**Kick-off: small FPV racing quadcopter**

Clubs want one aircraft that a beginner can fly indoors with propeller guards and an experienced pilot can race without them. Pilots fly by the camera picture in their goggles. We plan 20,000 a year.

**Flight**
- Five minutes' hover at an average draw of 26 W, from a 3.7 V pack that suits our club charger.
- Top speed 22 m/s with the guards off.
- It holds height and position by itself over a lit floor.
- The pilot sets the camera by hand from level to at least 30° up.

**Size and handling**
- At most 100 g ready to fly with guards, and 180 x 180 x 40 mm, to fit the club case.
- The battery changes by hand, without tools, in ten seconds. It must not go in the wrong way.
- A coloured light, visible from above, tells aircraft apart. The pilot changes the colour on the aircraft.

**Knocks and surroundings**
- With guards on, a flat upright wall met from any side touches a guard before a blade.
- Bumping such a wall at 1 m/s breaks nothing.
- Dry air, 5 to 35 °C, dusty hall floors.

**Must fit**
- Propellers of the class standard: 63.5 mm across, 1.5 mm shaft, two M1.4 screws 5 mm apart.
- Pilots' controllers at 2.4 GHz, and analogue goggles at 5.8 GHz, 25 mW.
- A USB micro-B lead for settings.

**Cost and making**
- Factory cost below 60 US dollars, without the pilot's controller and goggles.
- We mould small plastic goods and assemble electronics at benches. Walls under about 1 mm do not fill reliably on our presses. There is money for side slides in the tool of one piece only.

# The design

## What the flight targets ask for

Five minutes at 26 W is 26 x 0.083 = 2.2 Wh, or 0.6 Ah at 3.7 V. A pouch cell of 20 x 40 x 7.5 mm gives that only if drained fully. The mass budget is 92.3 g, so each rotor lifts 0.23 N in a hover.

The wall bump carries 0.5 x 0.0923 x 1² = 0.046 J. If a guard stops it within 3 mm, like a spring, the peak force is 2 x 0.046 / 0.003 = 31 N.

## Fitting discs, body and guards into 180 mm

| Question | Chosen | Alternative | Why it loses |
|---|---|---|---|
| Airframe | two moulded halves, arms included | carbon plate with canopy, mounts and battery cage | carbon screens aerials inside it; more pieces to join by hand, against the cost aim |
| Rotor spacing | 80 mm, discs pass over the body's corners | discs clear of the 39.6 mm body: 2 x (19.8 + 31.75) = 103 mm | guards grow from 159 to 182 mm wide |
| Battery | under the boards | behind them | 53 + 49 = 102 mm of pack and board in line, against a 73 mm body, with the heavy pack far aft |
| Guard | a rail along each side, round the corners | a ring round each rotor | at 36 mm radius, 4 x 226 = 905 mm of rail against about 450 mm |

The stack sets the height: pack up to 11.2 mm, power board at 13.5, flight board at 16.4, light board at 19.5, crown at 24.5. The blades' middle line runs at 27.8 mm, 3.3 mm above the crown.

## Rotors and what the cell can feed

At 22 m/s a 57 mm pitch needs 22 / 0.057 = 386 turns a second, 23,200 rpm, just to keep pace. At the motor's rated 30,000 rpm a 40 mm pitch would advance only 20 m/s. The blades hold 57 mm from 17.5 mm radius outward and less near the hub. They are 1.1 mm thick, close to what our presses fill, and bevelled to 0.25 mm at the trailing edge.

Each propeller sits directly on an 0804 outrunner, rated at 6 mN m and 11 mN m peak. I estimate that a rotor takes 6 mN m at 24,000 rpm in still air. At 20,000 rpm that falls to 6 x (20/24)² = 4.2 mN m. At 10,000 rpm per volt a motor gives 0.95 mN m per ampere, so this takes about 4.4 A plus idling losses. Four motors draw about 18 A.

The shaft runs in two bronze bushes, and a washer and clip under the lower one take the thrust. Two screws 2.5 mm from the axis carry the torque: at the peak, 11 / (2 x 2.5) = 2.2 N each.

The cell is rated for 12 A lasting and 24 A in bursts. Three contacts each way carry 3 x 7 = 21 A. An overloaded lithium cell can catch fire, so the processor holds the current to 21 A, and to 12 A once the burst time that the cell's maker allows is over or the pack reaches 55 °C. Allowing 24 A for a second would exceed the contacts' limit, and 18 A until the pack is warm would exceed the cell's lasting rating.

## A pack that clicks in without a lead

The pack slides in from the tail. Its lid overhangs 0.9 mm on each side and runs over six lugs. The mould's core forms the lugs through windows in the bay's roof, so this tool needs no slides.

A tongue in the roof, 16 mm wide and 1.1 mm thick, drops over a ridge on the lid. The ridge lifts it 0.5 mm at 10.5 mm from its root: strain 1.5 x 1.1 x 0.5 / 10.5² = 0.75 %. With the pack pressed to the roof (0.7 mm) and the tongue narrowed by its window, it is about 1.3 %; polycarbonate takes about 2 % repeatedly. I estimate 11 N to pull the pack out. The ridge lies to one side and blocks a pack turned tail first. The rear lugs reach down to the belly and block one that is upside down.

## Guards held by the motors' screws

Three M1.4 screws per motor pass up through the guard's pad and the pod into the motor's foot. Hollow studs under the pod locate the pad. The pad is 14 mm across and keeps 1 mm of wall round the screws' wells; at 13 mm, with a 2.4 mm hollow between two wells, it would thin to 0.1 mm. With the guard off, the same screws seat on the studs and end 0.4 mm short of the coils.

The rail spans 23.4 to 32 mm in height and stays about 3 mm from the blade tips. The most stressed strut section, 2.7 x 2.8 mm with round corners, lies 7 mm below the rail's crown. A flat bump on nose, tail or flank loads mainly two struts. If they share 31 N, its stress is 15.5 x 7 / 2.66 = 41 MPa; if four share it, 20 MPa. Polycarbonate yields near 60 MPa. Thinner struts, 2.8 x 2.5 mm at 9.8 mm below the crown, would reach 15.5 x 9.8 / 2.17 = 70 MPa there.

I estimate that a strut gives way by 1 mm at 4 N. Two alone then stop the aircraft within √(0.0923 / 8,000) = 0.0034 m, at 27 N. That is less force than reckoned above, but more travel than the gap of about 3 mm: the rail can touch a blade at nose or tail, so it must move out there. A wall met askew can load one strut alone. It then gives way by up to √(0.0923 / 4,000) = 0.0048 m, at 19 N: 19 x 7 / 2.66 = 50 MPa, still below yield, but the gap must grow to more than 5 mm.

## Seeing and being seen

The camera's housing turns on two pins at the seam between the halves. Rubber rings on the pins give friction, and the nose opening stops the tilt at 0° and 35°. Eight lamps shine up into a milky ring. Four tabs carry the ring and leave darker patches. A button behind it changes the colour. A flow camera and a distance sensor look down ahead of the pack.

## Pieces and how we make them

| Piece | Material | Process and what it asks |
|---|---|---|
| Lower frame, upper shell | white PC | injection moulded; parted at the seam, side openings start there |
| Light ring, top disc, button | PC | injection moulded; gates out of sight |
| Guards (2) | PC | injection moulded; one shape for both sides, the only tool with slides |
| Propellers (2 of each hand) | clear PC | injection moulded, gated at the hub |
| Camera housing and cap | PC-ABS | injection moulded, cemented |
| Battery tray and lid | flame-retardant PC-ABS | injection moulded, welded by ultrasound |
| Dampers (4) | silicone | pressed in a mould |
| Sensor window | clear PC film | die-cut |
| Five circuit boards | FR4 | etched and reflowed |

Motors, camera, radios, flow sensor, cell, connectors, switch, friction rings and 32 screws are bought.

## Leads and air

Three 1.1 mm leads run in a trough inside each arm, and a pinch keeps them below the seam. The camera lead has a loop for the tilt. The light lead is 80 mm long, so it can be plugged in with the shell standing beside the frame. Both aerials lie along the flanks inside. Air enters on both sides of the camera and leaves through the belly and under the arms.

## Building and servicing

The window and sensor board go into the frame first, then motors, guards and their screws. The power board, the flight board on its dampers and the camera follow. The upper shell, already carrying lamps and button, closes with four screws from below. Propellers and pack come last. Taking the guards off means undoing all twelve motor screws and refitting them. That saves separate fixings but is slow.

## Check against the brief

| Target | Verdict |
|---|---|
| 100 g | 92.3 g by budget; to be weighed, as a larger cell must fit in the 7.7 g left |
| 180 x 180 x 40 mm | met: about 159 x 163 x 32 mm |
| Five minutes at 26 W | missed on paper: 2.22 Wh / 26 W = 5.1 min, with no reserve; the thicker struts and pads add 1.9 g, or about 3 % to the power of a hover, which leaves 4.97 min; the cell and its bay must grow, then be tested |
| Club charger | 3.7 V met; fit not shown: the pack has a seven-pole blade socket, so the buyer must name the charger's plug and current |
| 22 m/s, guards off | not shown; by estimate, in bursts on a full cell, 18 A would give 21.7 m/s, and 21 A gives about 21.7 x ∛(21/18) = 22.8 m/s; less as the cell drains, and about 19 m/s at the lasting 12 A; thrust against drag to be worked out, then flown, as the margin is slim and a burst may end too soon |
| Holds height and position | to be tested |
| Camera to 30° | met: 0 to 35° |
| Battery change | no tools and one way in: met; ten seconds: to be tested |
| Colour light | met: a 28 mm ring on the crown, with four darker patches |
| Wall touches guard first | met: rails stand at least 5 mm beyond the discs |
| 1 m/s bump | not shown: by estimate the struts hold, at up to 50 MPa against about 60, but the rail can touch a blade; it must move out, then be tested |
| 5 to 35 °C, dust | to be tested; the distance sensor looks through an open slot |
| Propeller fit | met: 63.5 mm across, 1.5 mm shaft, two M1.4 screws 5 mm apart |
| Radio links | 2.4 GHz, and 5.8 GHz at 25 mW: met; range to be tested; the buyer must name the controllers' protocol |
| USB | micro-B fitted, 0.9 mm inside the tail; thick plugs to be tested |
| One tool with slides, walls about 1 mm | slides met; walls missed: the blades' trailing edges thin to 0.25 mm and the pods' hollow studs to 0.75 mm; the screws' wells in the guards' pads, 4.6 mm wide and 5.7 mm apart, leave no room for the larger screw flanges that thicker studs would need; question to the buyer: may the studs, only 1 mm high, and the blades' edges stay if a moulding trial fills them? |
| 60 dollars | not costed, to be done for 20,000 a year before release; served by the moulded airframe, the single guard shape, plain bushes and slide-free tools |

Two weak spots remain. The rails leave about 62 mm open at nose and tail, where a thin post can reach a blade. So can a finger, there and from above or below: the instructions must tell pilots to disarm the motors before reaching in, and the buyer must say whether longer rails should close the gaps. A hard tail-first hit can throw out the pack: 11 N on about 19 g is only 59 g of deceleration. The lid's ridge needs a steeper holding face that a thumb can still overcome.

Not yet in the model that follows:

- holding up its release: a larger cell and bay, rails farther from the blades, the ridge's steeper face, the buyer's answers on studs, blades, gaps, charger and protocol

design.py (build123d, millimetres) builds the pieces and their assembly, and ends with product, the parts list, where each made piece names the folder of its shop programs. Its other words: bodies: what moves as one, the first standing still; joins: how the copies of a body hold; joints: a tree, each at 0 in the pose drawn; after: joints that move first; holds_by: the pair that keeps a setting, or hand, or load; stops: copies that meet at the end of a range; followers: pushed along until they touch; cables: drawn only; order: each copy with the way it comes from, and how far; show: about six seconds of the product at work; comes_out: pulls right out; limbs: a latch, tab or flap that bends as part of its piece; yearly: how many are made in a year; spec: the ratings, loads, sizes and flows of such a product; drives: what moves each axis; balances: it walks, flies, swims or balances. Part 1 of 2:

FILE: design.py
"""Palm-sized FPV racing quadcopter with propeller guards. Nose toward -y, origin on the floor amid the rotors."""

import functools
import math

from build123d import *


# ---- Airframe
ROTOR = 40  # each rotor axis from the middle, both ways
SEAM = 15.5  # where shell and frame meet
TOP = 24.5
KEEL = 0.8  # the belly's height on its skids
WALL = 1.2
DRAFT = 0.6
# Level lines of the body: z, half width, tail y, nose y, fullness of the tail's and the nose's corners
CROWN = [(SEAM, 19.8, 33.5, -39.7, 4, 4), (17.9, 19.1, 32.9, -39.1, 3.7, 3.8), (20.1, 18.1, 31.6, -37.9, 3.3, 3.6), (22, 16.9, 29.5, -35.9, 3, 3.4),
         (23.4, 15.4, 26.5, -33, 2.9, 3.3), (24.2, 13.4, 22.6, -29.2, 2.8, 3.2), (TOP, 10.8, 18, -24.5, 2.7, 3.1)]
BELLY = [(SEAM, 19.8, 33.5, -39.7, 4, 4), (11.8, 19.5, 33.3, -39.4, 4, 4), (8.3, 19, 33, -38.8, 4, 4), (5.3, 18.3, 32.5, -37.9, 4, 4),
         (3, 17.4, 31.7, -36.9, 4, 4), (1.5, 16.2, 30.6, -35.7, 4, 4), (KEEL, 14.6, 29.2, -34.3, 4, 4)]
SKID_X, SKID_Y, SKID_W, SKID_L = 13.6, (-21, 18), 1.2, 7
INTAKE_X, INTAKE_W, INTAKE_H = 12.6, 4.2, 3.5  # cooling air enters on both sides of the camera
OUTLET_X, OUTLET_W, OUTLET_L = 15.3, 1.4, 10  # and leaves through the belly and under the arms
AERIAL_X, AERIAL_Z, AERIAL_D = 17, 11, 0.8
CORNER = 16  # length of a level line's corner
ARM_ANGLE = 35  # from the cross axis
# Sections of an arm: distance from the rotor, half width at the seam, half width and z of the flat face
ARM_TOP = [(5, 4.6, 3.3, 23.1), (36, 7.7, 5.4, 21.6)]
ARM_BOTTOM = [(5, 4.6, 3.7, 11.9), (36, 7.7, 5.6, 9.7)]
ARM_EDGE, ARM_BLEND, ARM_WALL = 1, 1.5, 1.3
ARM_SLOT_AT, ARM_SLOT_ASIDE, ARM_SLOT_L, ARM_SLOT_W, ARM_SLOT_DEEP = 13.2, 0.6, 8.4, 1.4, 0.3
VENT_AT, VENT_L, VENT_W = 21.8, 5.6, 2.5  # under each arm
POD_D, POD_BORE, POD_RIM = 15.3, 12.7, 23.5
POD_FOOT, POD_FOOT_D, POD_FLOOR, DRAIN_D = 11.7, 14.2, 3, 2.4
POD_VENTS, POD_VENT_W, POD_VENT_H = (110, 180, 250), 4.2, 2.2  # in the pod's outer side, by their angle from the arm
PIER_W, LEG_PLAY, STUD_D, STUD_H, STUD_DRAFT = 5.2, 0.1, 3.2, 1, 10  # a pier under each leg of the motor, and a hollow stud under the pier
LEAD_D, LEAD_GATE_W, TROUGH_W, PINCH_AT = 1.1, 3.4, 5.4, -2.1  # the motor leads' way along the arm
SHELL_SCREW, BOSS_D, BOSS_SPIGOT, SCREW_SEAT, HEAD_WELL_D, SEAT_BLOCK_L = (15, 1.5), 3.4, 0.5, 13.8, 3.2, 5.4
SCREW_D, PILOT_D, BOARD_SCREW_D, BOARD_PILOT_D, CLEAR_D = 1.4, 1.15, 1.2, 1, 1.6
SHELL_SCREW_L, BOARD_SCREW_L, DAMPER_SCREW_L = 5, 3.5, 4

# ---- Light ring, disc and button
RING_D, RING_BORE, RING_PLAY, RING_DRAFT = 28.2, 23.6, 0.1, 3
RING_SEAT, RING_LEDGE, DISC_T = 21.7, 1.1, 1.2
TAB_W, TAB_REACH, TAB_BACK, PEG_D, PEG_AT = 4.4, 11.9, 15.5, 1.2, 14.2  # four tabs under the ring
DISC_SCREW_AT, DISC_GATE_AT, DISC_GATE_D = 6.5, (-2, 2), 1.2
BUTTON_AT, BUTTON_D = 18, 3
BUTTON_PROUD, BUTTON_PLAY = 0.7, 0.3  # the play over the collar takes up the tolerances of shell, button and switch
COLLAR_D, COLLAR_T, SWITCH_H, SWITCH_BODY_H, SWITCH_TRAVEL = 4.4, 1, 1.6, 1.2, 0.25

# ---- Camera: its own z is the line of sight, its origin the pivot
CAMERA_Y, CAMERA_TILT, TILT_MOST = -33.2, 32, 35
HOOD_D, HOOD_MOUTH_D, HOOD_L, HOOD_CHIN, CHIN_BACK = 13.2, 11.6, 7.2, 2.4, 2.1
LENS_D, LENS_FACE, GLASS_D = 9.4, 7, 7
SKIRT_L, CAMERA_SEAT, CAMERA_BOARD_D, CAMERA_BOARD_T, CAMERA_FLAT, CAP_T, CAP_GAP = 3.2, -1.5, 10.4, 0.8, 4.85, 1.1, 0.15
CAMERA_LEAD_AT, CAMERA_NOTCH_W = 2.8, 1.6
PIVOT_D, PIVOT_END, PIVOT_PLAY, BEAD_D, O_CORD, O_AT, O_SEAT_D = 2.5, 10.3, 0.2, 3.4, 1, 8.9, 4.1
SADDLE_IN, SADDLE_STEP, SADDLE_OUT, SADDLE_L = 7, 8.2, 9.5, 6.4

# ---- Motor 0804, 9 slots and 12 poles: z from its foot
MOTOR_Z, MOTOR_H, BELL_D = POD_FOOT + POD_FLOOR, 10.6, 11.6
SHAFT_D, STATOR_D, STACK_H, STACK_Z, SLOTS, POLES, AIR_GAP = 1.5, 8, 4, 3.1, 9, 12, 0.15
FOOT_D, FOOT_T, FOOT_PCD, FOOT_HUB_D, LEGS, LEG_W = 10, 1.5, 6.6, 5, (60, 180, 300), 3.2
TUBE_D, TUBE_TOP, BUSH_D, BUSH_L, CLIP_WELL = 3.4, 7.6, 2.6, 2, 0.9
YOKE_BORE, YOKE_Z, CAP_Z, CAP_D, BELL_VENT_AT, RIM_VENT_AT = 10.4, 2.6, 8.3, 9.4, 2.7, 4.25
TOOTH_W, TOOTH_ROOT, TOOTH_SHOE, COIL_T = 0.7, 2.2, 3.65, 0.45
CLIP_Z, CLIP_T, CLIP_GROOVE_D, WASHER_T = 0.35, 0.3, 1.1, 0.2
MOTOR_SCREW_L, MOTOR_FLANGE_D = 6, 4.3  # its flange clamps the guard; with the guard off it seats on the stud, 0.4 short of the coils

# ---- Propeller: z from the top of the bell
PROP_D, HUB_D, HUB_H, PROP_SCREW_AT, PROP_SCREW_L = 63.5, 8.6, 4, 2.5, 6
HUB_FOOT, HUB_FOOT_W = 0.7, (3, 1.8)  # the hub stands on a cross, so that the bell's vents stay open
# Sections of a blade: radius, leading and trailing edge across, steepest angle
BLADE = [(2.8, 2.3, -2.2, 25), (7.7, 3.4, -3.2, 33), (12.6, 3.9, -4.1, 30), (17.5, 4, -4.6, 33), (22.4, 3.7, -4.3, 33), (27.3, 3, -3.6, 33), (32.2, 2.1, -2.6, 33)]
PROP_PITCH, BLADE_Z, CAMBER = 57, 2.5, 0.035  # the pitch suits the top speed of 22 m/s
BLADE_T, NOSE_L, BEVEL_L, TRAILING_T = 1.1, 1, 1.3, 0.25  # the thinnest wall that fills in polycarbonate, bevelled to the trailing edge
TIP_RAKE, TIP_R = 14, 1.2

# ---- Guard: drawn on the +x side
RAIL_TOP, RAIL_H, RAIL_W, RAIL_CROWN, RAIL_LEAN = 32, 8.6, 2.3, 1, 1.4
RAIL_WEB, RAIL_FLARE = 1.2, 1.3  # the band under the crown
# Half of the rail's middle line: x, y, radius of the corner
RAIL = [(70, 0, 0), (70, 13.4, 5), (78.3, 22, 3), (77.6, 43, 120), (72, 69, 16), (31, 80.3, 0)]
RAIL_END_R = 5
SLIT_Z, SLIT_H, SIDE_SLIT, END_SLIT = 29.2, 1.8, (26, 62.5), (40.5, 64)
STRUTS = [(94.5, 38.6), (-25.5, 41.6)]  # direction from the rotor, and distance to the rail
STRUT_ROOT_W, STRUT_T = 4.2, 2.3
PAD_D, PAD_T, PAD_SEAT_T, PAD_CORE_D, PAD_CORE_AT = 14, 4, 1.5, 1.4, 4.7  # leaves 1 mm of wall round the screws' wells
STRUT_DEPTHS = [PAD_T - 0.1, PAD_T - 0.1, 3.7, 3.5, 3.2, 2.8, STRUT_T]  # at each section from the pad to the rail
STRUT_RISE = [(7.6, 17.8, 3.6), (5, 19, 3.4), (3.1, 21.2, 3.2), (2.6, 24, 2.7), (1.1, 30.3, 2.5)]  # distance short of the rail, z, width

# ---- Battery and its bay
CELL_W, CELL_L, CELL_T, CELL_Y = 20, 40, 7.5, 9.6
CELL_PLAY, CELL_SWELL = 0.4, 0.9  # on each side and end; over the cell, for its tape and a tenth of swelling
CELL_TAB_X, CELL_TAB_W, CELL_TAB_L = 5, 3, 4.6
CASE_WALL, LID_T, RAIL_OUT, PACK_Z, PACK_FRONT, PACK_REAR, GRIP_H = 1.1, 1, 1, 0.7, -20.5, 32.8, 0.4
PACK_W, LID_Z = CELL_W + 2 * (CELL_PLAY + CASE_WALL), PACK_Z + CASE_WALL + CELL_T + CELL_SWELL
LID_W, LID_TOP, PARTITION_Y = PACK_W + 2 * RAIL_OUT, LID_Z + LID_T, CELL_Y - CELL_L / 2 - CELL_PLAY - CASE_WALL / 2
BAY_PLAY, BAY_WALL = 0.2, 1.1
BAY_W, BAY_FRONT, BAY_ROOF = LID_W + 2 * BAY_PLAY, PACK_FRONT - BAY_PLAY, LID_TOP + BAY_PLAY
LUG_Y, LUG_L, LUG_T, LUG_TIP, LUG_WINDOW, LUG_RAMP_L, LUG_RAMP_H = (-8, 7, 27.3), 6, 1.9, 11.85, 11, 2.4, 1
LUG_SEATS = (LID_Z - 0.1, LID_Z - 0.1, LID_Z)  # the last pair holds the pack up to the catch
CATCH_W, CATCH_ROOT, CATCH_FACE, CATCH_TIP, CATCH_TIP_T, CATCH_SLIT, CATCH_PLAY = 16, 18.5, 29, 30.5, 1, 1, 0.4
CATCH_WINDOW_L = 8  # it takes the pack's ridge, and clears the USB clamp under the power board as the tongue lifts
RIDGE_X, RIDGE_W, RIDGE_L, RIDGE_H, HOLD_ANGLE, LEAD_ANGLE = 3, 5, 3.3, 0.7, 55, 30  # on the pack's lid; pressed against the roof, it still leaves the tongue clear of the power board
BLADES, BLADE_PITCH, CONTACT_Z, CONTACT_H, CONTACT_T, CONTACT_L, HEADER_W, HEADER_T, RECEPTACLE_L = 7, 2, 5.6, 3, 0.5, 4, 15, 3, 5
TAIL_W, TAIL_HOLE = 0.8, 1.2  # each blade's tail stands in a plated hole of the power board
PACK_BOARD_Z, PACK_BOARD_W, PACK_BOARD_L, PACK_BOARD_Y = 3.1, 20.4, 7.1, -15.65

# ---- Boards
THIN_BOARD, POWER_BOARD_T = 0.8, 1
POWER_Z, FLIGHT_Z, LIGHT_Z, SENSOR_Z = 13.5, 16.4, 19.5, 5.1
POWER_W, POWER_L, FLIGHT_W, FLIGHT_L = 33, 49, 29, 38
POST_X, POST_Y, POST_D, POST_FOOT_D, POST_TOP = 10.5, 15, 3.2, 4.4, 18.4
DAMPER_D, DAMPER_NECK_D, DAMPER_SQUEEZE = 6, 4.6, 0.3
LIGHT_D, LIGHT_HOLE_D, LAMPS, LAMP_AT = 30.6, 8, 8, 12.9
SENSOR_Y, SENSOR_W, SENSOR_L, SENSOR_EAR_L, SENSOR_SCREW_X, SENSOR_SCREW_Y = -29.4, 13, 8.2, 4.4, 10, -27.5
FLOW_X, FLOW_SIZE, FLOW_BODY_H, FLOW_LENS_D, FLOW_H, RANGER_X, RANGER_H = -2.9, 5.4, 1.6, 4, 3.1, 3.5, 1.1
PANE_W, PANE_T, PANE_R, RANGER_SLOT_L, RANGER_SLOT_W, RANGER_FLARE = 5.4, 0.5, 0.8, 4.6, 2.2, 15
USB_W, USB_H, USB_L, USB_MOUTH, USB_OVERHANG, USB_TONGUE_W = 7.5, 2.45, 5, 32.6, 0.7, 11  # a micro-B socket in the tail
SIGNAL_PITCH, SOCKET_L, SOCKET_H, PLUG_GRIP = 0.8, 3.4, 1.75, 0.04
SIGNAL_LEADS = {"Camera": 3, "Light": 4, "Sensor": 6, "Link": 14}  # cores
MOTOR_PITCH, MOTOR_SOCKET_L, MOTOR_SOCKET_H = 2, 4.4, 2.2
# Places on the boards: x, y, and the way that a socket's mouth faces (0 is +y)
MOTOR_SOCKETS = [(sx * 11, sy * 22, 90 - 90 * sy) for sx, sy in ((1, -1), (-1, -1), (-1, 1), (1, 1))]
POWER_LINK, FLIGHT_LINK = (0, 21.9, 0), (0, 17, 0)
FLIGHT_CAMERA, FLIGHT_SENSOR, FLIGHT_LIGHT = (-4.2, -17, 180), (3, -17, 180), (11.4, -7, 90)
LIGHT_SOCKET, SENSOR_SOCKET = (7.2, 0, 90), (-3.6, SENSOR_Y, -90)
VIDEO_AT, VIDEO_SIZE, RADIO_AT, RADIO_SIZE = (-8.6, 4.6), (10, 12, 1.8), (9.4, 4.6), (8, 10, 1.6)
HEADER_Y = BAY_FRONT - 0.1 - HEADER_T / 2
TAIL_Y = HEADER_Y - 0.8

# Front left, front right, rear right, rear left; each pod's x runs along its arm toward the body
QUARTERS = [(1, -1), (-1, -1), (-1, 1), (1, 1)]
PODS = [Location((sx * ROTOR, sy * ROTOR, 0), math.degrees(math.atan2(-sy * math.sin(math.radians(ARM_ANGLE)), -sx * math.cos(math.radians(ARM_ANGLE))))) for sx, sy in QUARTERS]
FOOT_HOLES = [(FOOT_PCD / 2 * math.cos(math.radians(a)), FOOT_PCD / 2 * math.sin(math.radians(a))) for a in LEGS]
POSTS = [(sx * POST_X, sy * POST_Y) for sx, sy in QUARTERS]
ON_FLOOR = (Align.CENTER, Align.CENTER, Align.MIN)


def lean(height, angle=DRAFT):
    return abs(height) * math.tan(math.radians(angle))


def pin(d, root, tip, at=(0, 0), draft=DRAFT):
    """A drafted round boss or core pin, d across at its tip."""
    return Solid.make_cone(d / 2 + lean(tip - root, draft), d / 2, abs(tip - root), Plane((*at, root), z_dir=(0, 0, math.copysign(1, tip - root))))


def rib(x0, x1, y0, y1, root, tip, r=0, draft=DRAFT):
    """A drafted rib or pocket with the given outline at its tip."""
    with BuildPart() as p:
        more = lean(tip - root, draft)
        w, h = abs(x1 - x0) + 2 * more, abs(y1 - y0) + 2 * more
        with BuildSketch(Plane(((x0 + x1) / 2, (y0 + y1) / 2, root), x_dir=(1, 0, 0), z_dir=(0, 0, tip - root))):
            if r:
                RectangleRounded(w, h, r + more)
            else:
                Rectangle(w, h)
        extrude(amount=abs(tip - root), taper=draft)
    return p.part


def turned(profile):
    """A solid of revolution about z through (r, z) points."""
    with BuildPart() as p:
        with BuildSketch(Plane.XZ):
            Polygon(*profile, align=None)
        revolve(axis=Axis.Z)
    return p.part


def at_pods(shape):
    """A shape at each pod. Its y points to the body's flank, so on two of the arms it is mirrored."""
    return [place * (shape if sx * sy > 0 else shape.mirror(Plane.XZ)) for place, (sx, sy) in zip(PODS, QUARTERS)]


# ---------------------------------------------------------------- Skin of shell and frame

def level_line(z, half, tail, nose, n_tail, n_nose):
    """The body's outline at one height: straight flanks and four full corners."""
    long = min(CORNER, 1.2 * half)
    reach = lambda a, n: (math.cos(a) ** n + math.sin(a) ** n) ** (-1 / n)
    turns = [math.radians(15 * k) for k in range(6)]
    front = [(half * reach(a, n_nose) * math.sin(a), nose + long - long * reach(a, n_nose) * math.cos(a)) for a in turns]
    back = [(half * reach(a, n_tail) * math.sin(a), tail - long + long * reach(a, n_tail) * math.cos(a)) for a in turns]
    side = front + [(half, nose + long + (tail - nose - 2 * long) * k / 7) for k in range(8)] + back[::-1]
    points = [Vector(x, y, z) for x, y in side + [(-x, y) for x, y in side[-2:0:-1]]]
    return Wire([Edge.make_spline(points, periodic=True, parameters=list(range(len(points) + 1)))])


def inset(rows, wall):
    """The level lines of the surface that lies a wall's thickness inside; it runs on past the seam."""
    up, lines = math.copysign(1, rows[-1][0] - SEAM), []
    for k, row in enumerate(rows):
        a, b = rows[max(k - 1, 0)], rows[min(k + 1, len(rows) - 1)]
        slopes = [math.atan2(abs(b[0] - a[0]), abs(b[i] - a[i])) for i in (1, 2, 3)]
        drop = wall * math.cos(slopes[0])
        w, t, n = ((wall - drop * math.cos(s)) / math.sin(s) for s in slopes)
        lines.append((row[0] - up * drop, row[1] - w, row[2] - t, row[3] + n, *row[4:]))
    return lines


def arm(rows, wall=0.0):
    """One half of an arm along its pod's x, or with a wall the room in it."""
    with BuildPart() as p:
        for s, wide, flat, z in rows:
            up, past = math.copysign(1, z - SEAM), 0.2 * bool(wall)
            slope = (wide - flat) / abs(z - SEAM)
            side = wall * math.hypot(1, slope)
            foot, head = wide - side + past * slope, flat - side + wall * slope
            with BuildSketch(Plane.YZ.offset(s)) as section:
                Polygon((-foot, SEAM - up * past), (foot, SEAM - up * past), (head, z - up * wall), (-head, z - up * wall), align=None)
                if not wall:
                    fillet(section.vertices().group_by(Axis.Y)[-1 if up > 0 else 0], ARM_EDGE)
        loft(ruled=True)
    return p.part


def arm_face(rows, s):
    """Height of an arm's flat face at a distance from the rotor."""
    return rows[0][3] + (rows[1][3] - rows[0][3]) * (s - rows[0][0]) / (rows[1][0] - rows[0][0])


def pod(up):
    r = POD_D / 2
    if up:
        return turned([(0, SEAM), (r, SEAM), (r - lean(POD_RIM - SEAM, 1), POD_RIM - 0.3), (r - 0.3, POD_RIM), (0, POD_RIM)])
    return turned([(0, SEAM), (r, SEAM), (r - 0.1, POD_FOOT + 0.5), (POD_FOOT_D / 2, POD_FOOT), (0, POD_FOOT)])


@functools.cache
def hull(up, wall=0.0):
    rows = CROWN if up else BELLY
    return Solid.make_loft([level_line(*row) for row in (inset(rows, wall) if wall else rows)])


@functools.cache
def skin(up):
    """Body, arms and pods above or below the seam, as one solid."""
    with BuildPart() as p:
        add(hull(up))
        with Locations(*PODS):
            add(arm(ARM_TOP if up else ARM_BOTTOM))
        roots = [e for e in p.edges() if e.geom_type == GeomType.BSPLINE and 20 < min((e @ 0.5 - place.position - Vector(0, 0, (e @ 0.5).Z)).length for place in PODS) < 35
                 and abs((e @ 0.5).Z - SEAM) > 0.1 and e.length < 15 and hull(up).shell().distance_to(e @ 0.5) < 0.01]
        fillet(roots, ARM_BLEND)
        with Locations(*PODS):
            add(pod(up))
    return p.part


@functools.cache
def room(up, share=1.0):
    """The hollow in body and arms; with a share under 1, the surface that far into the wall."""
    with BuildPart() as channel:
        add(arm(ARM_TOP if up else ARM_BOTTOM, ARM_WALL * share))
        add(pin(POD_BORE + 2 * ARM_WALL * share + 0.2, *((TOP, SEAM - 1) if up else (0, SEAM + 1)), draft=1), mode=Mode.SUBTRACT)
    with BuildPart() as p:
        add(hull(up, WALL * share))
        with Locations(*PODS):
            add(channel.part)
    return p.part


def nose_opening(up):
    """The hood's way through the nose; its edge is the stop of the tilt."""
    way = 1 if up else -1
    with BuildPart() as p:
        for z in (0.5, 2 * HOOD_L):
            r = (HOOD_D - (HOOD_D - HOOD_MOUTH_D) * z / HOOD_L) / 2 + PIVOT_PLAY
            with BuildSketch(Plane.XY.offset(z)):
                with BuildLine():
                    ThreePointArc((r, 0), (0, way * r), (-r, 0))
                    Polyline((-r, 0), (-r, -way * HOOD_D), (r, -way * HOOD_D), (r, 0))
                make_face()
        loft(ruled=True)
    return p.part.moved(camera_place(TILT_MOST - 3 if up else 2))


def camera_place(tilt=CAMERA_TILT):
    return Location((0, CAMERA_Y, SEAM), (90 - tilt, 0, 0))


def saddle_seats():
    """Bearing for each camera pin, and a wider seat that squeezes its O-ring."""
    r, seat, end = (PIVOT_D + PIVOT_PLAY) / 2, O_SEAT_D / 2, PIVOT_END + 0.3
    profile = [(0, -end), (seat, -end), (seat, -SADDLE_STEP), (r, -SADDLE_STEP), (r, SADDLE_STEP), (seat, SADDLE_STEP), (seat, end), (0, end)]
    return turned(profile).moved(Location((0, CAMERA_Y, SEAM), (0, 90, 0)) * Rot(0, 0, 30))


def slot(at, length, width, root, tip, draft=3):
    """A drafted slot along an arm."""
    return rib(at - length / 2, at + length / 2, -width / 2, width / 2, root, tip, 0.45 * width, draft)


def pod_vents():
    """The bell throws its cooling air out through these"""
    return [Rot(0, 0, angle) * rib(POD_BORE / 2 - 1, POD_D / 2 + 0.5, -POD_VENT_W / 2, POD_VENT_W / 2, SEAM - 1, SEAM + POD_VENT_H, draft=4) for angle in POD_VENTS]


def usb_notch(up):
    """Half of the opening round the USB socket's mouth"""
    edge = POWER_Z + POWER_BOARD_T + (USB_H + 0.2 if up else -0.2)
    return rib(-USB_W / 2 - 0.3, USB_W / 2 + 0.3, CROWN[0][2] - 2.5, CROWN[0][2] + 0.5, SEAM + (-1 if up else 1), edge, draft=4)


def ring_opening():
    return pin(RING_D + 2 * (RING_PLAY - lean(TOP - RING_SEAT, RING_DRAFT)), TOP + 1, RING_SEAT, draft=RING_DRAFT)


# ---------------------------------------------------------------- Shell, frame and what shows on them

@functools.cache
def make_upper_shell():
    light_top = LIGHT_Z + THIN_BOARD
    with BuildPart() as inside:
        for s in (-1, 1):  # each camera pin's bearing is a wall, and its O-ring's seat a cross rib
            add(rib(s * SADDLE_IN, s * (SADDLE_STEP - 0.2), CROWN[0][3], CAMERA_Y + SADDLE_L / 2, TOP, SEAM - 1))
            add(rib(s * (SADDLE_IN + 0.5), s * SADDLE_OUT, CAMERA_Y - WALL / 2, CAMERA_Y + WALL / 2, TOP, SEAM - 1))
        with PolarLocations(0, 4, 45):  # the ring lies on these tabs, the light board under them
            add(rib(TAB_REACH, TAB_BACK, -TAB_W / 2, TAB_W / 2, TOP, light_top, 0.4))
        add(pin(COLLAR_D + 1, TOP, light_top + SWITCH_H + COLLAR_T + BUTTON_PLAY, (0, BUTTON_AT)))
        add(at_pods(pin(BOSS_D, TOP, SEAM - BOSS_SPIGOT, SHELL_SCREW, 1)))
        add(at_pods(rib(SHELL_SCREW[0] - 1, SHELL_SCREW[0] + 1, SHELL_SCREW[1], POD_D / 2, TOP, SEAM + 0.3)))  # ties each boss to the arm's wall
    with BuildPart() as pod_cuts:
        r = POD_BORE / 2
        add(turned([(0, SEAM - 1), (r + lean(POD_RIM - SEAM, 1), SEAM - 1), (r, POD_RIM - 0.2), (r + 0.2, POD_RIM), (r + 0.2, TOP), (0, TOP)]))
        add(pod_vents())
        add(pin(PILOT_D - 0.1, SEAM - 1, arm_face(ARM_TOP, SHELL_SCREW[0]) - ARM_SLOT_DEEP - WALL, SHELL_SCREW))
        fall = math.degrees(math.atan2(ARM_TOP[0][3] - ARM_TOP[1][3], ARM_TOP[1][0] - ARM_TOP[0][0]))
        with Locations(Location((ARM_SLOT_AT, ARM_SLOT_ASIDE, arm_face(ARM_TOP, ARM_SLOT_AT)), (0, fall, 0))):
            add(slot(0, ARM_SLOT_L - 0.2, ARM_SLOT_W - 0.2, 0.5, -ARM_SLOT_DEEP, 15))
    with BuildPart() as p:
        add(skin(True))
        add(room(True) - inside.part, mode=Mode.SUBTRACT)
        add(at_pods(pin(BOSS_D, SEAM + 1, SEAM - BOSS_SPIGOT, SHELL_SCREW, 1)))  # the bosses' ends locate the shell in the frame
        with PolarLocations(PEG_AT, 2, 45, 180):  # two pegs clock the light board
            add(pin(PEG_D, light_top + 0.1, LIGHT_Z, draft=3))
        add([ring_opening(), nose_opening(True), saddle_seats(), usb_notch(True), pin(BUTTON_D + 0.3, light_top, TOP + 0.5, (0, BUTTON_AT))], mode=Mode.SUBTRACT)
        add(at_pods(pod_cuts.part), mode=Mode.SUBTRACT)
    return p.part


def bay():
    return rib(-BAY_W / 2, BAY_W / 2, BAY_FRONT, ROTOR, -1, BAY_ROOF)


def lug_windows():
    """Openings in the bay's roof through which the mould forms the lugs that carry the battery, and the ramps that lead its rails in."""
    end, outer, windows = LUG_L / 2, BAY_W / 2 + 0.05, []
    for y, seat in zip(LUG_Y, LUG_SEATS):
        with BuildPart() as window:
            add(rib(LUG_WINDOW, outer, -end, end, BAY_ROOF + 2 * BAY_WALL, seat - LUG_RAMP_H, draft=1))
            with BuildSketch(Plane.YZ):
                Polygon((-LUG_L, seat), (end - LUG_RAMP_L, seat), (end, seat - LUG_RAMP_H), (end, 0), (-LUG_L, 0), align=None)
            extrude(amount=BAY_W, mode=Mode.SUBTRACT)
        windows += [Pos(x, y) * window.part for x in (0, -LUG_WINDOW - outer)]
    return windows


def header_pocket():
    half, floor = HEADER_W / 2 + 0.1, CONTACT_Z - 1
    front = HEADER_Y - HEADER_T / 2 - 0.1
    return [rib(-half, half, front, BAY_FRONT - 0.2, POWER_Z, floor), rib(-half + 0.3, half - 0.3, front + 0.2, BAY_FRONT - BAY_WALL - 0.1, floor + 0.1, KEEL + WALL),
            rib(-half - 0.05, half + 0.05, BAY_FRONT - 0.5, BAY_FRONT + CONTACT_L, POWER_Z, floor, draft=3)]  # the last lets the blades through the bay's roof


def ridge_gate():
    """The way of the pack's ridge under the tail. Tail first, the ridge lies on the other side and stops the pack there."""
    return rib(RIDGE_X - RIDGE_W / 2 - CATCH_PLAY, RIDGE_X + RIDGE_W / 2 + CATCH_PLAY, CATCH_TIP + CATCH_SLIT / 2, ROTOR, BAY_ROOF - 1, BAY_ROOF + BAY_WALL + 0.2, draft=4)


def intakes():
    return [rib(s * (INTAKE_X - INTAKE_W / 2), s * (INTAKE_X + INTAKE_W / 2), BELLY[0][3] - 0.5, BELLY[0][3] + 4.5, SEAM + 1, SEAM - INTAKE_H, draft=4) for s in (-1, 1)]


def sight_holes():
    """The window's rebate, a bore close round the flow sensor's lens, and a flared slot that the ranger's own face shuts: a pane, or a wall in its cone, would throw its light back."""
    half = PANE_W / 2 + 0.15
    return [rib(FLOW_X - half, FLOW_X + half, SENSOR_Y - half, SENSOR_Y + half, 0, KEEL + PANE_T + 0.1, PANE_R, 3),
            pin(FLOW_LENS_D + 0.4, 0, SENSOR_Z - FLOW_BODY_H - 0.2, (FLOW_X, SENSOR_Y), 1),
            rib(RANGER_X - RANGER_SLOT_L / 2, RANGER_X + RANGER_SLOT_L / 2, SENSOR_Y - RANGER_SLOT_W / 2, SENSOR_Y + RANGER_SLOT_W / 2, 0, SENSOR_Z - RANGER_H - 0.2, 0.6, RANGER_FLARE)]


def motor_seat():
    """The pod's hollow: three piers, each with a pocket that locates and clocks a leg, and the gate through which the leads leave, well under the bell."""
    floor = POD_FOOT + ARM_WALL
    with BuildPart() as p:
        add(pin(POD_BORE, SEAM + 1, floor, draft=2))
        with PolarLocations(0, len(LEGS), LEGS[0]):
            add(rib(0, POD_D / 2, -PIER_W / 2, PIER_W / 2, POD_FOOT, SEAM + 1, draft=1), mode=Mode.SUBTRACT)
        add(pin(FOOT_PCD + 0.8, SEAM + 1, MOTOR_Z, draft=2))
        with PolarLocations(0, len(LEGS), LEGS[0]):  # the pockets' steep draft leads the legs in
            add(rib(0, FOOT_D / 2 + LEG_PLAY, -LEG_W / 2 - LEG_PLAY, LEG_W / 2 + LEG_PLAY, SEAM + 0.5, MOTOR_Z, LEG_W / 2, 15))
        add(rib(POD_BORE / 2 - 1.5, POD_D / 2 + 1, -LEAD_GATE_W / 2, LEAD_GATE_W / 2, SEAM + 1, floor, draft=3))
    return p.part


def arm_neck():
    """Thick walls from the pod to the shell's screw, round a trough for the leads. Beside the screw it pinches them, so that they stay under the seam."""
    start, end = (SHELL_SCREW[0] + s * SEAT_BLOCK_L / 2 for s in (-1, 1))
    with BuildPart() as p:
        add(rib(0, end, -POD_D / 2, POD_D / 2, 0, SEAM + 1))
        add(rib(POD_BORE / 2 - 1, start, -TROUGH_W / 2, TROUGH_W / 2, SEAM + 2, POD_FOOT, 1), mode=Mode.SUBTRACT)
        add(rib(start - 3, end + 2, PINCH_AT - LEAD_D, PINCH_AT + LEAD_D, SEAM + 2, POD_FOOT, 0.8), mode=Mode.SUBTRACT)
    return p.part


@functools.cache
def make_lower_frame():
    roof, wide = BAY_ROOF + BAY_WALL, BAY_W / 2 + BAY_WALL
    sensor_screws = [(s * SENSOR_SCREW_X, SENSOR_SCREW_Y) for s in (-1, 1)]
    with BuildPart() as cross_rib:  # an aerial is pressed into the notch
        add(rib(wide - 0.5, CROWN[0][1], -0.5, 0.5, 0, roof - 0.2))
        add(rib(AERIAL_X - AERIAL_D / 2, AERIAL_X + AERIAL_D / 2, -1, 1, roof, AERIAL_Z - AERIAL_D / 2, draft=4), mode=Mode.SUBTRACT)
    with BuildPart() as inside:
        add(rib(-wide, wide, BAY_FRONT - BAY_WALL, ROTOR, 0, roof))
        add(rib(-HEADER_W / 2 - WALL, HEADER_W / 2 + WALL, HEADER_Y - HEADER_T / 2 - WALL, BAY_FRONT, 0, roof - 0.5))  # backs the battery header
        add([rib(s * SADDLE_IN, s * SADDLE_OUT, CROWN[0][3], CAMERA_Y + SADDLE_L / 2, 0, SEAM + 1) for s in (-1, 1)])  # saddles for the camera
        add([pin(BOSS_D, 0, SENSOR_Z, at) for at in sensor_screws])
        # Collars that keep dust from the two ground sensors
        add(rib(FLOW_X - PANE_W / 2 - 0.6, RANGER_X - RANGER_SLOT_L / 2, SENSOR_Y - PANE_W / 2 - 0.6, SENSOR_Y + PANE_W / 2 + 0.6, 0, SENSOR_Z - FLOW_BODY_H - 0.2, 1))
        add(rib(RANGER_X - RANGER_SLOT_L / 2 - 1, SADDLE_IN + 0.3, SENSOR_Y - RANGER_SLOT_W / 2 - 1.5, SENSOR_Y + RANGER_SLOT_W / 2 + 1.5, 0, SENSOR_Z - RANGER_H - 0.2, 1))
        add([Pos(0, y) * Rot(0, 0, turn) * cross_rib.part for turn in (0, 180) for y in (-POST_Y, 0, POST_Y)])
        add(at_pods(arm_neck()))
    with BuildPart() as pod_cuts:
        add(motor_seat())
        add([pin(CLEAR_D, SEAM, POD_FOOT - STUD_H - 0.1, at, 0.3) for at in FOOT_HOLES] + [pin(DRAIN_D, SEAM, POD_FOOT - 1)])
        add([pin(HEAD_WELL_D, 0, SCREW_SEAT, SHELL_SCREW, 1), pin(CLEAR_D, SEAM, SCREW_SEAT - 1, SHELL_SCREW), pin(BOSS_D + 0.1, SEAM + 1, SEAM - BOSS_SPIGOT, SHELL_SCREW, 10)])
        add(slot(VENT_AT, VENT_L, VENT_W, SEAM + 1, ARM_BOTTOM[1][3]))
    with BuildPart() as p:
        add(skin(False))
        add(room(False) - inside.part, mode=Mode.SUBTRACT)
        with GridLocations(2 * SKID_X, 0, 2, 1):
            add([rib(-SKID_W / 2, SKID_W / 2, y - SKID_L / 2, y + SKID_L / 2, KEEL + 0.5, 0, 0.5, 8) for y in SKID_Y])
        add([bay(), nose_opening(False), saddle_seats(), usb_notch(False), ridge_gate(), *header_pocket(), *intakes(), *sight_holes()], mode=Mode.SUBTRACT)
        with GridLocations(2 * OUTLET_X, POST_Y, 2, 2):
            add(rib(-OUTLET_W / 2, OUTLET_W / 2, -OUTLET_L / 2, OUTLET_L / 2, LID_Z / 2, 0, 0.6, 1), mode=Mode.SUBTRACT)
        # Lugs under the battery's rails. The last pair reaches down to the belly, and keeps out a pack that is upside down
        lug = lambda s, y, seat, foot: rib(s * (LUG_TIP + lean(seat - foot)), s * (BAY_W / 2 + 0.5), y - LUG_L / 2 + 0.2, y + LUG_L / 2 - 0.2, seat, foot)
        add([lug(s, y, seat, seat - LUG_T) for s in (-1, 1) for y, seat in zip(LUG_Y[:-1], LUG_SEATS)])
        add([lug(s, LUG_Y[-1], LUG_SEATS[-1], 0) & hull(False) for s in (-1, 1)])
        add(lug_windows(), mode=Mode.SUBTRACT)
        # The catch: a tapered tongue in the roof, whose window drops over the pack's ridge and holds it until a thumb draws it out with about 11 N
        with BuildSketch(Plane.XY.offset(BAY_ROOF - 0.5)):
            with Locations((0, CATCH_ROOT)):
                Rectangle(CATCH_W + 2 * CATCH_SLIT, CATCH_TIP + CATCH_SLIT - CATCH_ROOT, align=(Align.CENTER, Align.MIN))
                Rectangle(CATCH_W, CATCH_TIP - CATCH_ROOT, align=(Align.CENTER, Align.MIN), mode=Mode.SUBTRACT)
            with Locations((RIDGE_X, CATCH_FACE)):
                Rectangle(RIDGE_W + 2 * CATCH_PLAY, CATCH_WINDOW_L, align=(Align.CENTER, Align.MAX))
        extrude(amount=BAY_WALL + 1, mode=Mode.SUBTRACT)
        with BuildSketch(Plane.YZ):
            Polygon((CATCH_ROOT + 1, roof), (CATCH_TIP, BAY_ROOF + CATCH_TIP_T), (CATCH_TIP, roof), align=None)
        extrude(amount=(CATCH_W + CATCH_SLIT) / 2, both=True, mode=Mode.SUBTRACT)
        # Posts for the power board and the dampers
        r, foot = POST_D / 2, POST_FOOT_D / 2
        with Locations(*POSTS):
            add(turned([(0, roof - 0.2), (foot + 0.05, roof - 0.2), (foot, POWER_Z), (r + lean(POST_TOP - POWER_Z), POWER_Z), (r, POST_TOP - 0.3), (r - 0.15, POST_TOP), (0, POST_TOP)]))
        add([pin(PILOT_D, POST_TOP + 0.1, POST_TOP - DAMPER_SCREW_L - 1, at, 0.3) for at in POSTS] + [pin(BOARD_PILOT_D, SENSOR_Z + 0.1, KEEL + 1, at, 0.3) for at in sensor_screws], mode=Mode.SUBTRACT)
        # The studs locate the guard, and take its knocks off the motor's screws
        add([place * pin(STUD_D - 0.1, POD_FOOT + 0.1, POD_FOOT - STUD_H, at, STUD_DRAFT) for place in PODS for at in FOOT_HOLES])
        add(at_pods(pod_cuts.part), mode=Mode.SUBTRACT)
    return p.part


def make_light_ring():
    out, bore, high = RING_D / 2, RING_BORE / 2, TOP - RING_SEAT
    ledge = high - DISC_T
    with BuildPart() as p:
        with BuildSketch(Plane.XZ) as section:
            Polygon((bore - RING_LEDGE, 0), (out - lean(high, RING_DRAFT), 0), (out, high - 0.3), (out - 0.4, high), (bore + 0.05, high),
                    (bore, ledge), (bore - RING_LEDGE + 0.05, ledge), align=None)
            fillet(section.vertices().sort_by_distance((bore, ledge))[0], 0.1)
        revolve(axis=Axis.Z)
    return p.part


def make_top_disc():
    r, foot = RING_BORE / 2 - RING_PLAY, LIGHT_Z + THIN_BOARD + 0.1 - (TOP - DISC_T)
    with BuildPart() as p:
        with BuildSketch(Plane.XZ):
            Polygon((0, 0), (r, 0), (r - 0.02, DISC_T - 0.15), (r - 0.15, DISC_T), (0, DISC_T), align=None)
        revolve(axis=Axis.Z)
        with GridLocations(0, 2 * DISC_SCREW_AT, 1, 2):  # its screws spring the light board onto these, which clamps the ring
            add(pin(BOSS_D, 0, foot))
            add(pin(BOARD_PILOT_D, foot - 0.1, 0.2, draft=0.3), mode=Mode.SUBTRACT)
        fillet(p.edges().filter_by_position(Axis.Z, 0, 0).filter_by(GeomType.CIRCLE).filter_by(lambda e: BOSS_D / 2 < e.radius < BOSS_D), 0.4)
        add(pin(DISC_GATE_D, 0, foot, DISC_GATE_AT))  # the gate breaks off this stub, over the light board's opening
    return p.part


def make_button():
    r, high = BUTTON_D / 2, TOP + BUTTON_PROUD - (LIGHT_Z + THIN_BOARD + SWITCH_H)
    with BuildPart() as p:
        with BuildSketch(Plane.XZ) as section:
            Polygon((0, 0), (COLLAR_D / 2, 0), (COLLAR_D / 2 - 0.03, COLLAR_T), (r + 0.03, COLLAR_T), (r, high), (0, high), align=None)  # collar
            fillet(section.vertices().group_by(Axis.Y)[-1].sort_by(Axis.X)[-1], 0.3)
        revolve(axis=Axis.Z)
    return p.part


def make_sensor_window():
    with BuildPart() as p:
        with BuildSketch():
            RectangleRounded(PANE_W, PANE_W, PANE_R)
        extrude(amount=PANE_T)
    return p.part


def make_damper():
    r, neck, bore = DAMPER_D / 2, DAMPER_NECK_D / 2, POST_D / 2 + 0.05
    low = FLIGHT_Z - POWER_Z - POWER_BOARD_T
    high = POST_TOP + DAMPER_SQUEEZE - POWER_Z - POWER_BOARD_T
    with BuildPart() as p:
        with BuildSketch(Plane.XZ) as section:
            Polygon((bore, 0), (r, 0), (r, low), (neck, low), (neck, low + THIN_BOARD), (r, low + THIN_BOARD), (r, high), (bore, high), align=None)
            fillet(section.vertices().group_by(Axis.X)[-1], 0.4)
        revolve(axis=Axis.Z)
    return p.part


# ---------------------------------------------------------------- Camera

def keyed_round(d, z, high):
    """A round with the flat that clocks camera and cap in the housing."""
    with BuildPart() as p:
        with Locations((0, 0, z)):
            Cylinder(d / 2, high, align=ON_FLOOR)
        split(bisect_by=Plane.XZ.offset(CAMERA_FLAT + (d - CAMERA_BOARD_D) / 2 - 0.1), keep=Keep.BOTTOM)
    return p.part


def make_camera_housing():
    bore = LENS_D / 2 + 0.05
    with BuildPart() as p:
        with BuildSketch(Plane.XZ):
            Polygon((bore, -SKIRT_L), (HOOD_D / 2 - 0.15, -SKIRT_L), (HOOD_D / 2, 0), (HOOD_MOUTH_D / 2, HOOD_L), (bore + lean(HOOD_L - CAMERA_SEAT), HOOD_L), (bore, CAMERA_SEAT), align=None)
        revolve(axis=Axis.Z)
        add(keyed_round(CAMERA_BOARD_D + 0.2, -SKIRT_L, SKIRT_L + CAMERA_SEAT), mode=Mode.SUBTRACT)
        add(rib(-HOOD_D, HOOD_D, -HOOD_D, -HOOD_CHIN - 0.4, HOOD_L + 0.1, HOOD_L - CHIN_BACK, draft=10), mode=Mode.SUBTRACT)  # the hood ends below the lens's middle
        r, bead = PIVOT_D / 2, O_AT + O_CORD / 2
        with Locations(Rot(0, 90, 0), Rot(0, -90, 0)):  # pivot pins, each with a bead that keeps its O-ring on
            add(turned([(0, HOOD_D / 2 - 0.8), (r, HOOD_D / 2 - 0.8), (r, bead), (BEAD_D / 2, bead), (BEAD_D / 2, bead + 0.4), (r - 0.1, PIVOT_END), (0, PIVOT_END)]))
    return p.part


def make_camera_cap():
    r, spigot = HOOD_D / 2 - 0.2, SKIRT_L + CAP_GAP + CAMERA_SEAT - CAMERA_BOARD_T
    with BuildPart() as p:
        with BuildSketch(Plane.XZ):
            Polygon((0, 0), (r, 0), (r - 0.1, -CAP_T + 0.4), (r - 0.6, -CAP_T), (0, -CAP_T), align=None)
        revolve(axis=Axis.Z)
        add(keyed_round(CAMERA_BOARD_D + 0.1, 0, spigot))  # presses the camera's board on its seat
        add(pin(CAMERA_BOARD_D - 2.8, spigot + 0.1, 0, draft=3), mode=Mode.SUBTRACT)
        fillet(p.edges().filter_by(GeomType.CIRCLE).filter_by_position(Axis.Z, 0, 0).sort_by(SortBy.RADIUS)[0], 0.3)
        with BuildSketch(), Locations((0, CAMERA_LEAD_AT + r / 2)):  # open to the rim: the lead is laid in with its plug on
            SlotCenterToCenter(r, CAMERA_NOTCH_W, rotation=90)
        extrude(amount=2 * CAP_T, both=True, mode=Mode.SUBTRACT)
    return p.part


def make_camera():
    r, glass = LENS_D / 2, GLASS_D / 2
    with BuildPart() as p:
        with BuildSketch(Plane.XZ):
            Polygon((0, CAMERA_SEAT), (3.5, CAMERA_SEAT), (3.5, LENS_FACE - 3.4), (r, LENS_FACE - 2.8), (r, LENS_FACE - 0.3), (r - 0.3, LENS_FACE),
                    (glass + 0.3, LENS_FACE), (glass, LENS_FACE - 0.3), (glass, LENS_FACE - 1), (0, LENS_FACE - 1), align=None)
        revolve(axis=Axis.Z)
        with BuildSketch(Plane.XY.offset(CAMERA_SEAT)):  # the M7 lens holder
            RectangleRounded(7.4, 7.4, 1.6)
        extrude(amount=3)
        add(keyed_round(CAMERA_BOARD_D, CAMERA_SEAT - CAMERA_BOARD_T, CAMERA_BOARD_T))
        with Locations((0, -0.5, CAMERA_SEAT - CAMERA_BOARD_T)):
            Box(4, 4, 1.4)
    return p.part


def make_camera_lens():
    with BuildPart() as p:
        with BuildSketch(Plane.XZ):
            with BuildLine():
                Polyline((0, 1.4), (0, 0), (GLASS_D / 2, 0), (GLASS_D / 2, 0.6))
                TangentArc((0, 1.4), (GLASS_D / 2, 0.6), tangent=(1, 0))
            make_face()
        revolve(axis=Axis.Z)
    return p.part


def make_o_ring():
    with BuildPart() as p:
        Torus((PIVOT_D + O_CORD) / 2, O_CORD / 2)
    return p.part


# ---------------------------------------------------------------- Propellers and guards

def blade_slope(row):
    """The blade twists to keep its pitch."""
    return min(PROP_PITCH / (2 * math.pi * row[0]), math.tan(math.radians(row[3])))


def blade_camber(row, s):
    """Across and z of a blade's middle line, from s = -1 at the trailing edge to 1 at the leading edge."""
    _, lead, trail, _ = row
    return (lead + trail + s * (lead - trail)) / 2, BLADE_Z + (lead - trail) * (s * blade_slope(row) / 2 + CAMBER * (1 - s * s))


def blade_section(row):
    """A cambered section with an elliptic nose and a bevelled tail."""
    stretch = math.hypot(1, blade_slope(row))
    chord = (row[1] - row[2]) * stretch
    tail = chord - BEVEL_L
    nose = [(NOSE_L * (1 - math.cos(a)), BLADE_T * math.sin(a)) for a in map(math.radians, (0, 30, 60, 90))]
    stations = nose + [((NOSE_L + tail) / 2, BLADE_T), (tail, BLADE_T - 0.02), (chord - BEVEL_L / 2, 0.7 * BLADE_T), (chord, TRAILING_T)]
    back, face = ([Vector(row[0], *blade_camber(row, 1 - 2 * at / chord)) + Vector(0, 0, side * stretch * thick / 2) for at, thick in stations] for side in (1, -1))
    return Wire([Edge.make_spline(back[:0:-1] + face), Edge.make_line(face[-1], back[-1])])


@functools.cache
def make_propeller_ccw():
    tip, wide = PROP_D / 2, BLADE[-1]
    with BuildPart() as blade:
        add(Solid.make_loft([blade_section(row) for row in BLADE]))
        with BuildSketch(Plane.XY.offset(-1)) as plan:  # the raked tip with its two round corners
            lead, trail = wide[1] + 0.2, wide[2] - 0.1
            Polygon((0, -HUB_D), (tip - 4, trail - 2), (tip + 0.2, trail), (tip + 0.2 - lean(lead - trail, TIP_RAKE), lead), (tip - 5, lead + 2), (0, HUB_D), align=None)
            fillet(plan.vertices().sort_by(Axis.X)[-2:], TIP_R)
        extrude(amount=2 * HUB_H, mode=Mode.INTERSECT)
    with BuildPart() as p:
        add(pin(HUB_D, HUB_FOOT, HUB_H))
        with BuildSketch():
            Rectangle(HUB_D, HUB_FOOT_W[0])
            Rectangle(HUB_FOOT_W[1], HUB_D)
            Circle(HUB_D / 2 - 0.1, mode=Mode.INTERSECT)
        extrude(amount=HUB_FOOT)
        with PolarLocations(0, 3, 90):
            add(blade.part)
        add(turned([(0, 0), (SHAFT_D / 2 + 0.25, 0), (SHAFT_D / 2 + 0.02, 0.3), (SHAFT_D / 2 + 0.02, HUB_H), (0, HUB_H)]), mode=Mode.SUBTRACT)  # for the 1.5 mm shaft
        with GridLocations(2 * PROP_SCREW_AT, 0, 2, 1):
            add(pin(CLEAR_D - 0.05, HUB_H + 0.1, -0.1), mode=Mode.SUBTRACT)
    return p.part


def make_propeller_cw():
    with BuildPart() as p:
        add(mirror(make_propeller_ccw(), about=Plane.YZ, mode=Mode.PRIVATE))
    return p.part


def strut_line(reach):
    """Distance from the rotor, z and width along a strut, half of STRUT_T under its top."""
    z = POD_FOOT - STRUT_T / 2 - 0.05
    return [(FOOT_PCD / 2 + 0.2, z, STRUT_ROOT_W), (POD_D / 2 + 0.5, z, STRUT_ROOT_W - 0.1)] + [(reach - short, high, wide) for short, high, wide in STRUT_RISE]


def strut(reach):
    line = strut_line(reach)
    ways = [Vector(b[0] - a[0], 0, b[1] - a[1]).normalized() for a, b in zip(line, line[1:])]
    with BuildPart() as p:
        for (r, z, wide), deep, before, after in zip(line, STRUT_DEPTHS, ways[:1] + ways, ways + ways[-1:]):
            with BuildSketch(Plane((r, 0, z), x_dir=(0, 1, 0), z_dir=before + after)), Locations((0, (STRUT_T - deep) / 2)):
                RectangleRounded(wide, deep, 1)
        loft(ruled=True)
    return p.part


def slit(plane, span, inner, outer):
    """A slit through the rail, drafted toward the slide that forms it."""
    with BuildPart() as p:
        for at in (inner, outer):
            more = 2 * lean(at - inner, 1)
            with BuildSketch(plane.offset(at)), Locations((sum(span) / 2, SLIT_Z)):
                SlotOverall(abs(span[1] - span[0]) + more, SLIT_H + more)
        loft(ruled=True)
    return p.part


def rail_slits(outer=2.2 * ROTOR):
    """The slits in the flank, and that in the rear end; the front end's is its mirror image."""
    flank = [slit(Plane.YZ, (s * SIDE_SLIT[0], s * SIDE_SLIT[1]), RAIL[0][0] - 1, outer) for s in (-1, 1)]
    return flank, slit(Plane.XZ, END_SLIT, -RAIL[4][1] + 1, -outer)


def rail_line():
    with BuildLine() as middle:
        FilletPolyline([row[:2] for row in RAIL], radius=[row[2] for row in RAIL[1:-1]])
    return middle.wire()

@functools.cache
def make_guard():
    foot, crown = RAIL_TOP - RAIL_H, RAIL_TOP - RAIL_CROWN
    flank_slits, end_slit = rail_slits()
    with BuildPart() as half:
        with BuildSketch(Plane.XZ) as section, Locations((RAIL[0][0], 0)):  # a band that leans outward
            Polygon((-RAIL_LEAN - RAIL_WEB / 2, foot), (-RAIL_LEAN + RAIL_WEB / 2, foot), (RAIL_WEB - RAIL_W / 2, crown - RAIL_FLARE), (RAIL_W / 2, crown),
                    (RAIL_W / 2 - 0.05, RAIL_TOP), (-RAIL_W / 2 + 0.1, RAIL_TOP), align=None)
            fillet(section.vertices().group_by(Axis.Y)[-1], 0.7)
            fillet(section.vertices().group_by(Axis.Y)[0], 0.45)
        sweep(path=rail_line())
        # The rail runs on past the strut and ends round
        with BuildSketch(Plane((*RAIL[-1][:2], 0), x_dir=(way := Vector(RAIL[-1][:2]) - Vector(RAIL[-2][:2])), z_dir=way.cross(Vector(0, 0, 1)))):
            with Locations((0, crown - RAIL_H / 2)):
                Rectangle(2 * RAIL_END_R + 2, 2 * RAIL_H)
            with BuildLine() as end:
                FilletPolyline((-2 * RAIL_END_R, foot - 0.1), (-0.4, foot - 0.1), (-0.05, crown), (-0.6, RAIL_TOP + 0.1), (-2 * RAIL_END_R, RAIL_TOP + 0.1), radius=[RAIL_END_R, 1, 0.5])
                Line(end.wire() @ 0, end.wire() @ 1)
            make_face(mode=Mode.SUBTRACT)
        extrude(amount=2 * RAIL_W, both=True, mode=Mode.SUBTRACT)
        add([flank_slits[1], end_slit], mode=Mode.SUBTRACT)
        for angle, reach in STRUTS:
            with Locations(Location((ROTOR, ROTOR, 0), angle)):
                add(strut(reach))
        with Locations(PODS[3]):  # the pad under the pod
            r, z, seat = PAD_D / 2, POD_FOOT - PAD_T, POD_FOOT - PAD_SEAT_T
            add(turned([(0, z), (r - 0.3, z), (r, POD_FOOT - STRUT_T / 2), (r - 0.1, POD_FOOT), (0, POD_FOOT)]))
            add([pin(STUD_D - 0.1, POD_FOOT + 0.1, seat - 0.1, at, STUD_DRAFT) for at in FOOT_HOLES] + [pin(MOTOR_FLANGE_D + 0.3, z - 0.1, seat, at, 1) for at in FOOT_HOLES], mode=Mode.SUBTRACT)
            add(pin(PAD_CORE_D, z - 0.1, seat, (PAD_CORE_AT, 0), 1), mode=Mode.SUBTRACT)  # cores out the side that has no strut
        mirror(about=Plane.XZ)
    return half.part


# ---------------------------------------------------------------- Motor, bought as a unit

def make_motor_base():
    with BuildPart() as p:
        with BuildSketch():
            Circle(FOOT_HUB_D / 2)
            with PolarLocations((FOOT_D - LEG_W) / 4, len(LEGS), LEGS[0]):  # air and leads pass between the legs
                SlotCenterToCenter((FOOT_D - LEG_W) / 2, LEG_W)
            with Locations(*FOOT_HOLES):  # three M1.4 on a 6.6 mm circle
                Circle(SCREW_D / 2, mode=Mode.SUBTRACT)
        extrude(amount=FOOT_T)
        Cylinder(TUBE_D / 2, TUBE_TOP, align=ON_FLOOR)
        Cylinder(BUSH_D / 2, TUBE_TOP, align=ON_FLOOR, mode=Mode.SUBTRACT)
        Cylinder(TUBE_D / 2 - 0.1, CLIP_WELL, align=ON_FLOOR, mode=Mode.SUBTRACT)
    return p.part


def make_motor_bush():
    with BuildPart() as p:
        Cylinder(BUSH_D / 2, BUSH_L, align=ON_FLOOR)
        Hole(SHAFT_D / 2 + 0.015)
    return p.part


def make_motor_stator():
    with BuildPart() as p:
        with BuildSketch():
            Circle(STATOR_D / 2)
            Circle(TOOTH_SHOE, mode=Mode.SUBTRACT)
            with PolarLocations(STATOR_D / 2, SLOTS, 180 / SLOTS):
                Rectangle(2, 0.6, mode=Mode.SUBTRACT)
            with PolarLocations(0, SLOTS):
                Rectangle(TOOTH_SHOE + 0.1, TOOTH_W, align=(Align.MIN, Align.CENTER))
            Circle(TOOTH_ROOT)
            Circle(TUBE_D / 2, mode=Mode.SUBTRACT)
        extrude(amount=STACK_H)
    return p.part


def make_motor_winding():
    with BuildPart() as coil:
        with BuildSketch(Plane.YZ.offset(TOOTH_ROOT + 0.15)), Locations((0, STACK_H / 2)):
            RectangleRounded(TOOTH_W + 2 * COIL_T, STACK_H + 3 * COIL_T, 0.7)
            Rectangle(TOOTH_W, STACK_H, mode=Mode.SUBTRACT)
        extrude(amount=TOOTH_SHOE - TOOTH_ROOT - 0.27)
    with BuildPart() as p:
        with PolarLocations(0, SLOTS):
            add(coil.part)
        with BuildSketch(Plane.XY.offset(-COIL_T)):  # the wires from coil to coil
            Circle(TOOTH_ROOT + 0.4)
            Circle(TOOTH_ROOT - 0.2, mode=Mode.SUBTRACT)
        extrude(amount=COIL_T - 0.1)
    return p.part


def rim_vents():
    """Four notches in the bell's top that reach out past the propeller's hub."""
    with BuildSketch(Plane.XY.offset(CAP_Z)) as vents, PolarLocations(RIM_VENT_AT, 4):
        Ellipse(0.8, 1.4)
    return vents.sketch


def make_motor_yoke():
    r, bore, top = BELL_D / 2, YOKE_BORE / 2, MOTOR_H - 0.3
    with BuildPart() as p:
        with BuildSketch(Plane.XZ):
            Polygon((bore, YOKE_Z), (r, YOKE_Z), (r, top - 0.7), (r - 0.6, top), (CAP_D / 2, top), (CAP_D / 2, CAP_Z), (bore, CAP_Z), align=None)
        revolve(axis=Axis.Z)
        extrude(rim_vents(), amount=MOTOR_H, mode=Mode.SUBTRACT)
    return p.part


def make_motor_bell():
    with BuildPart() as p:
        with BuildSketch(Plane.XY.offset(CAP_Z)):
            Circle(CAP_D / 2)
            with PolarLocations(BELL_VENT_AT, 4, 45):
                Circle(1, mode=Mode.SUBTRACT)
            with GridLocations(2 * PROP_SCREW_AT, 0, 2, 1):
                Circle(SCREW_D / 2, mode=Mode.SUBTRACT)
        extrude(amount=MOTOR_H - CAP_Z)
        extrude(rim_vents(), amount=MOTOR_H, mode=Mode.SUBTRACT)
        with Locations((0, 0, TUBE_TOP + 0.25)):  # runs on the upper bush
            Cylinder(BUSH_D / 2, 1, align=ON_FLOOR)
        Cylinder(SHAFT_D / 2, MOTOR_H, align=ON_FLOOR, mode=Mode.SUBTRACT)
    return p.part


def make_motor_magnet():
    inner = STATOR_D / 2 + AIR_GAP
    with BuildPart() as p:
        with BuildSketch(Plane.XZ), Locations((inner, STACK_Z - 0.2)):
            Rectangle(YOKE_BORE / 2 - inner, STACK_H + 0.4, align=Align.MIN)
        revolve(axis=Axis.Z, revolution_arc=0.85 * 360 / POLES)
    return p.part


def make_motor_shaft():
    r, groove, top = SHAFT_D / 2, CLIP_GROOVE_D / 2, MOTOR_H + HUB_H
    with BuildPart() as p:
        with BuildSketch(Plane.XZ):
            Polygon((0, 0.1), (r, 0.1), (r, CLIP_Z), (groove, CLIP_Z), (groove, CLIP_Z + CLIP_T), (r, CLIP_Z + CLIP_T), (r, top - 0.2), (r - 0.2, top), (0, top), align=None)
        revolve(axis=Axis.Z)
    return p.part


def make_motor_clip():
    with BuildPart() as p:
        with BuildSketch():
            Circle(BUSH_D / 2)
            Circle(CLIP_GROOVE_D / 2, mode=Mode.SUBTRACT)
            Rectangle(BUSH_D, 0.8 * CLIP_GROOVE_D, align=(Align.MIN, Align.CENTER), mode=Mode.SUBTRACT)
        extrude(amount=CLIP_T)
    return p.part


def make_motor_washer():
    with BuildPart() as p:
        Cylinder(BUSH_D / 2, WASHER_T, align=ON_FLOOR)
        Hole(SHAFT_D / 2 + 0.02)
    return p.part


# ---------------------------------------------------------------- Battery

def receptacle_notch():
    return rib(-HEADER_W / 2 - 0.1, HEADER_W / 2 + 0.1, PACK_FRONT - 1, PACK_FRONT + 2, LID_Z + 0.1, PACK_BOARD_Z + THIN_BOARD, draft=3)
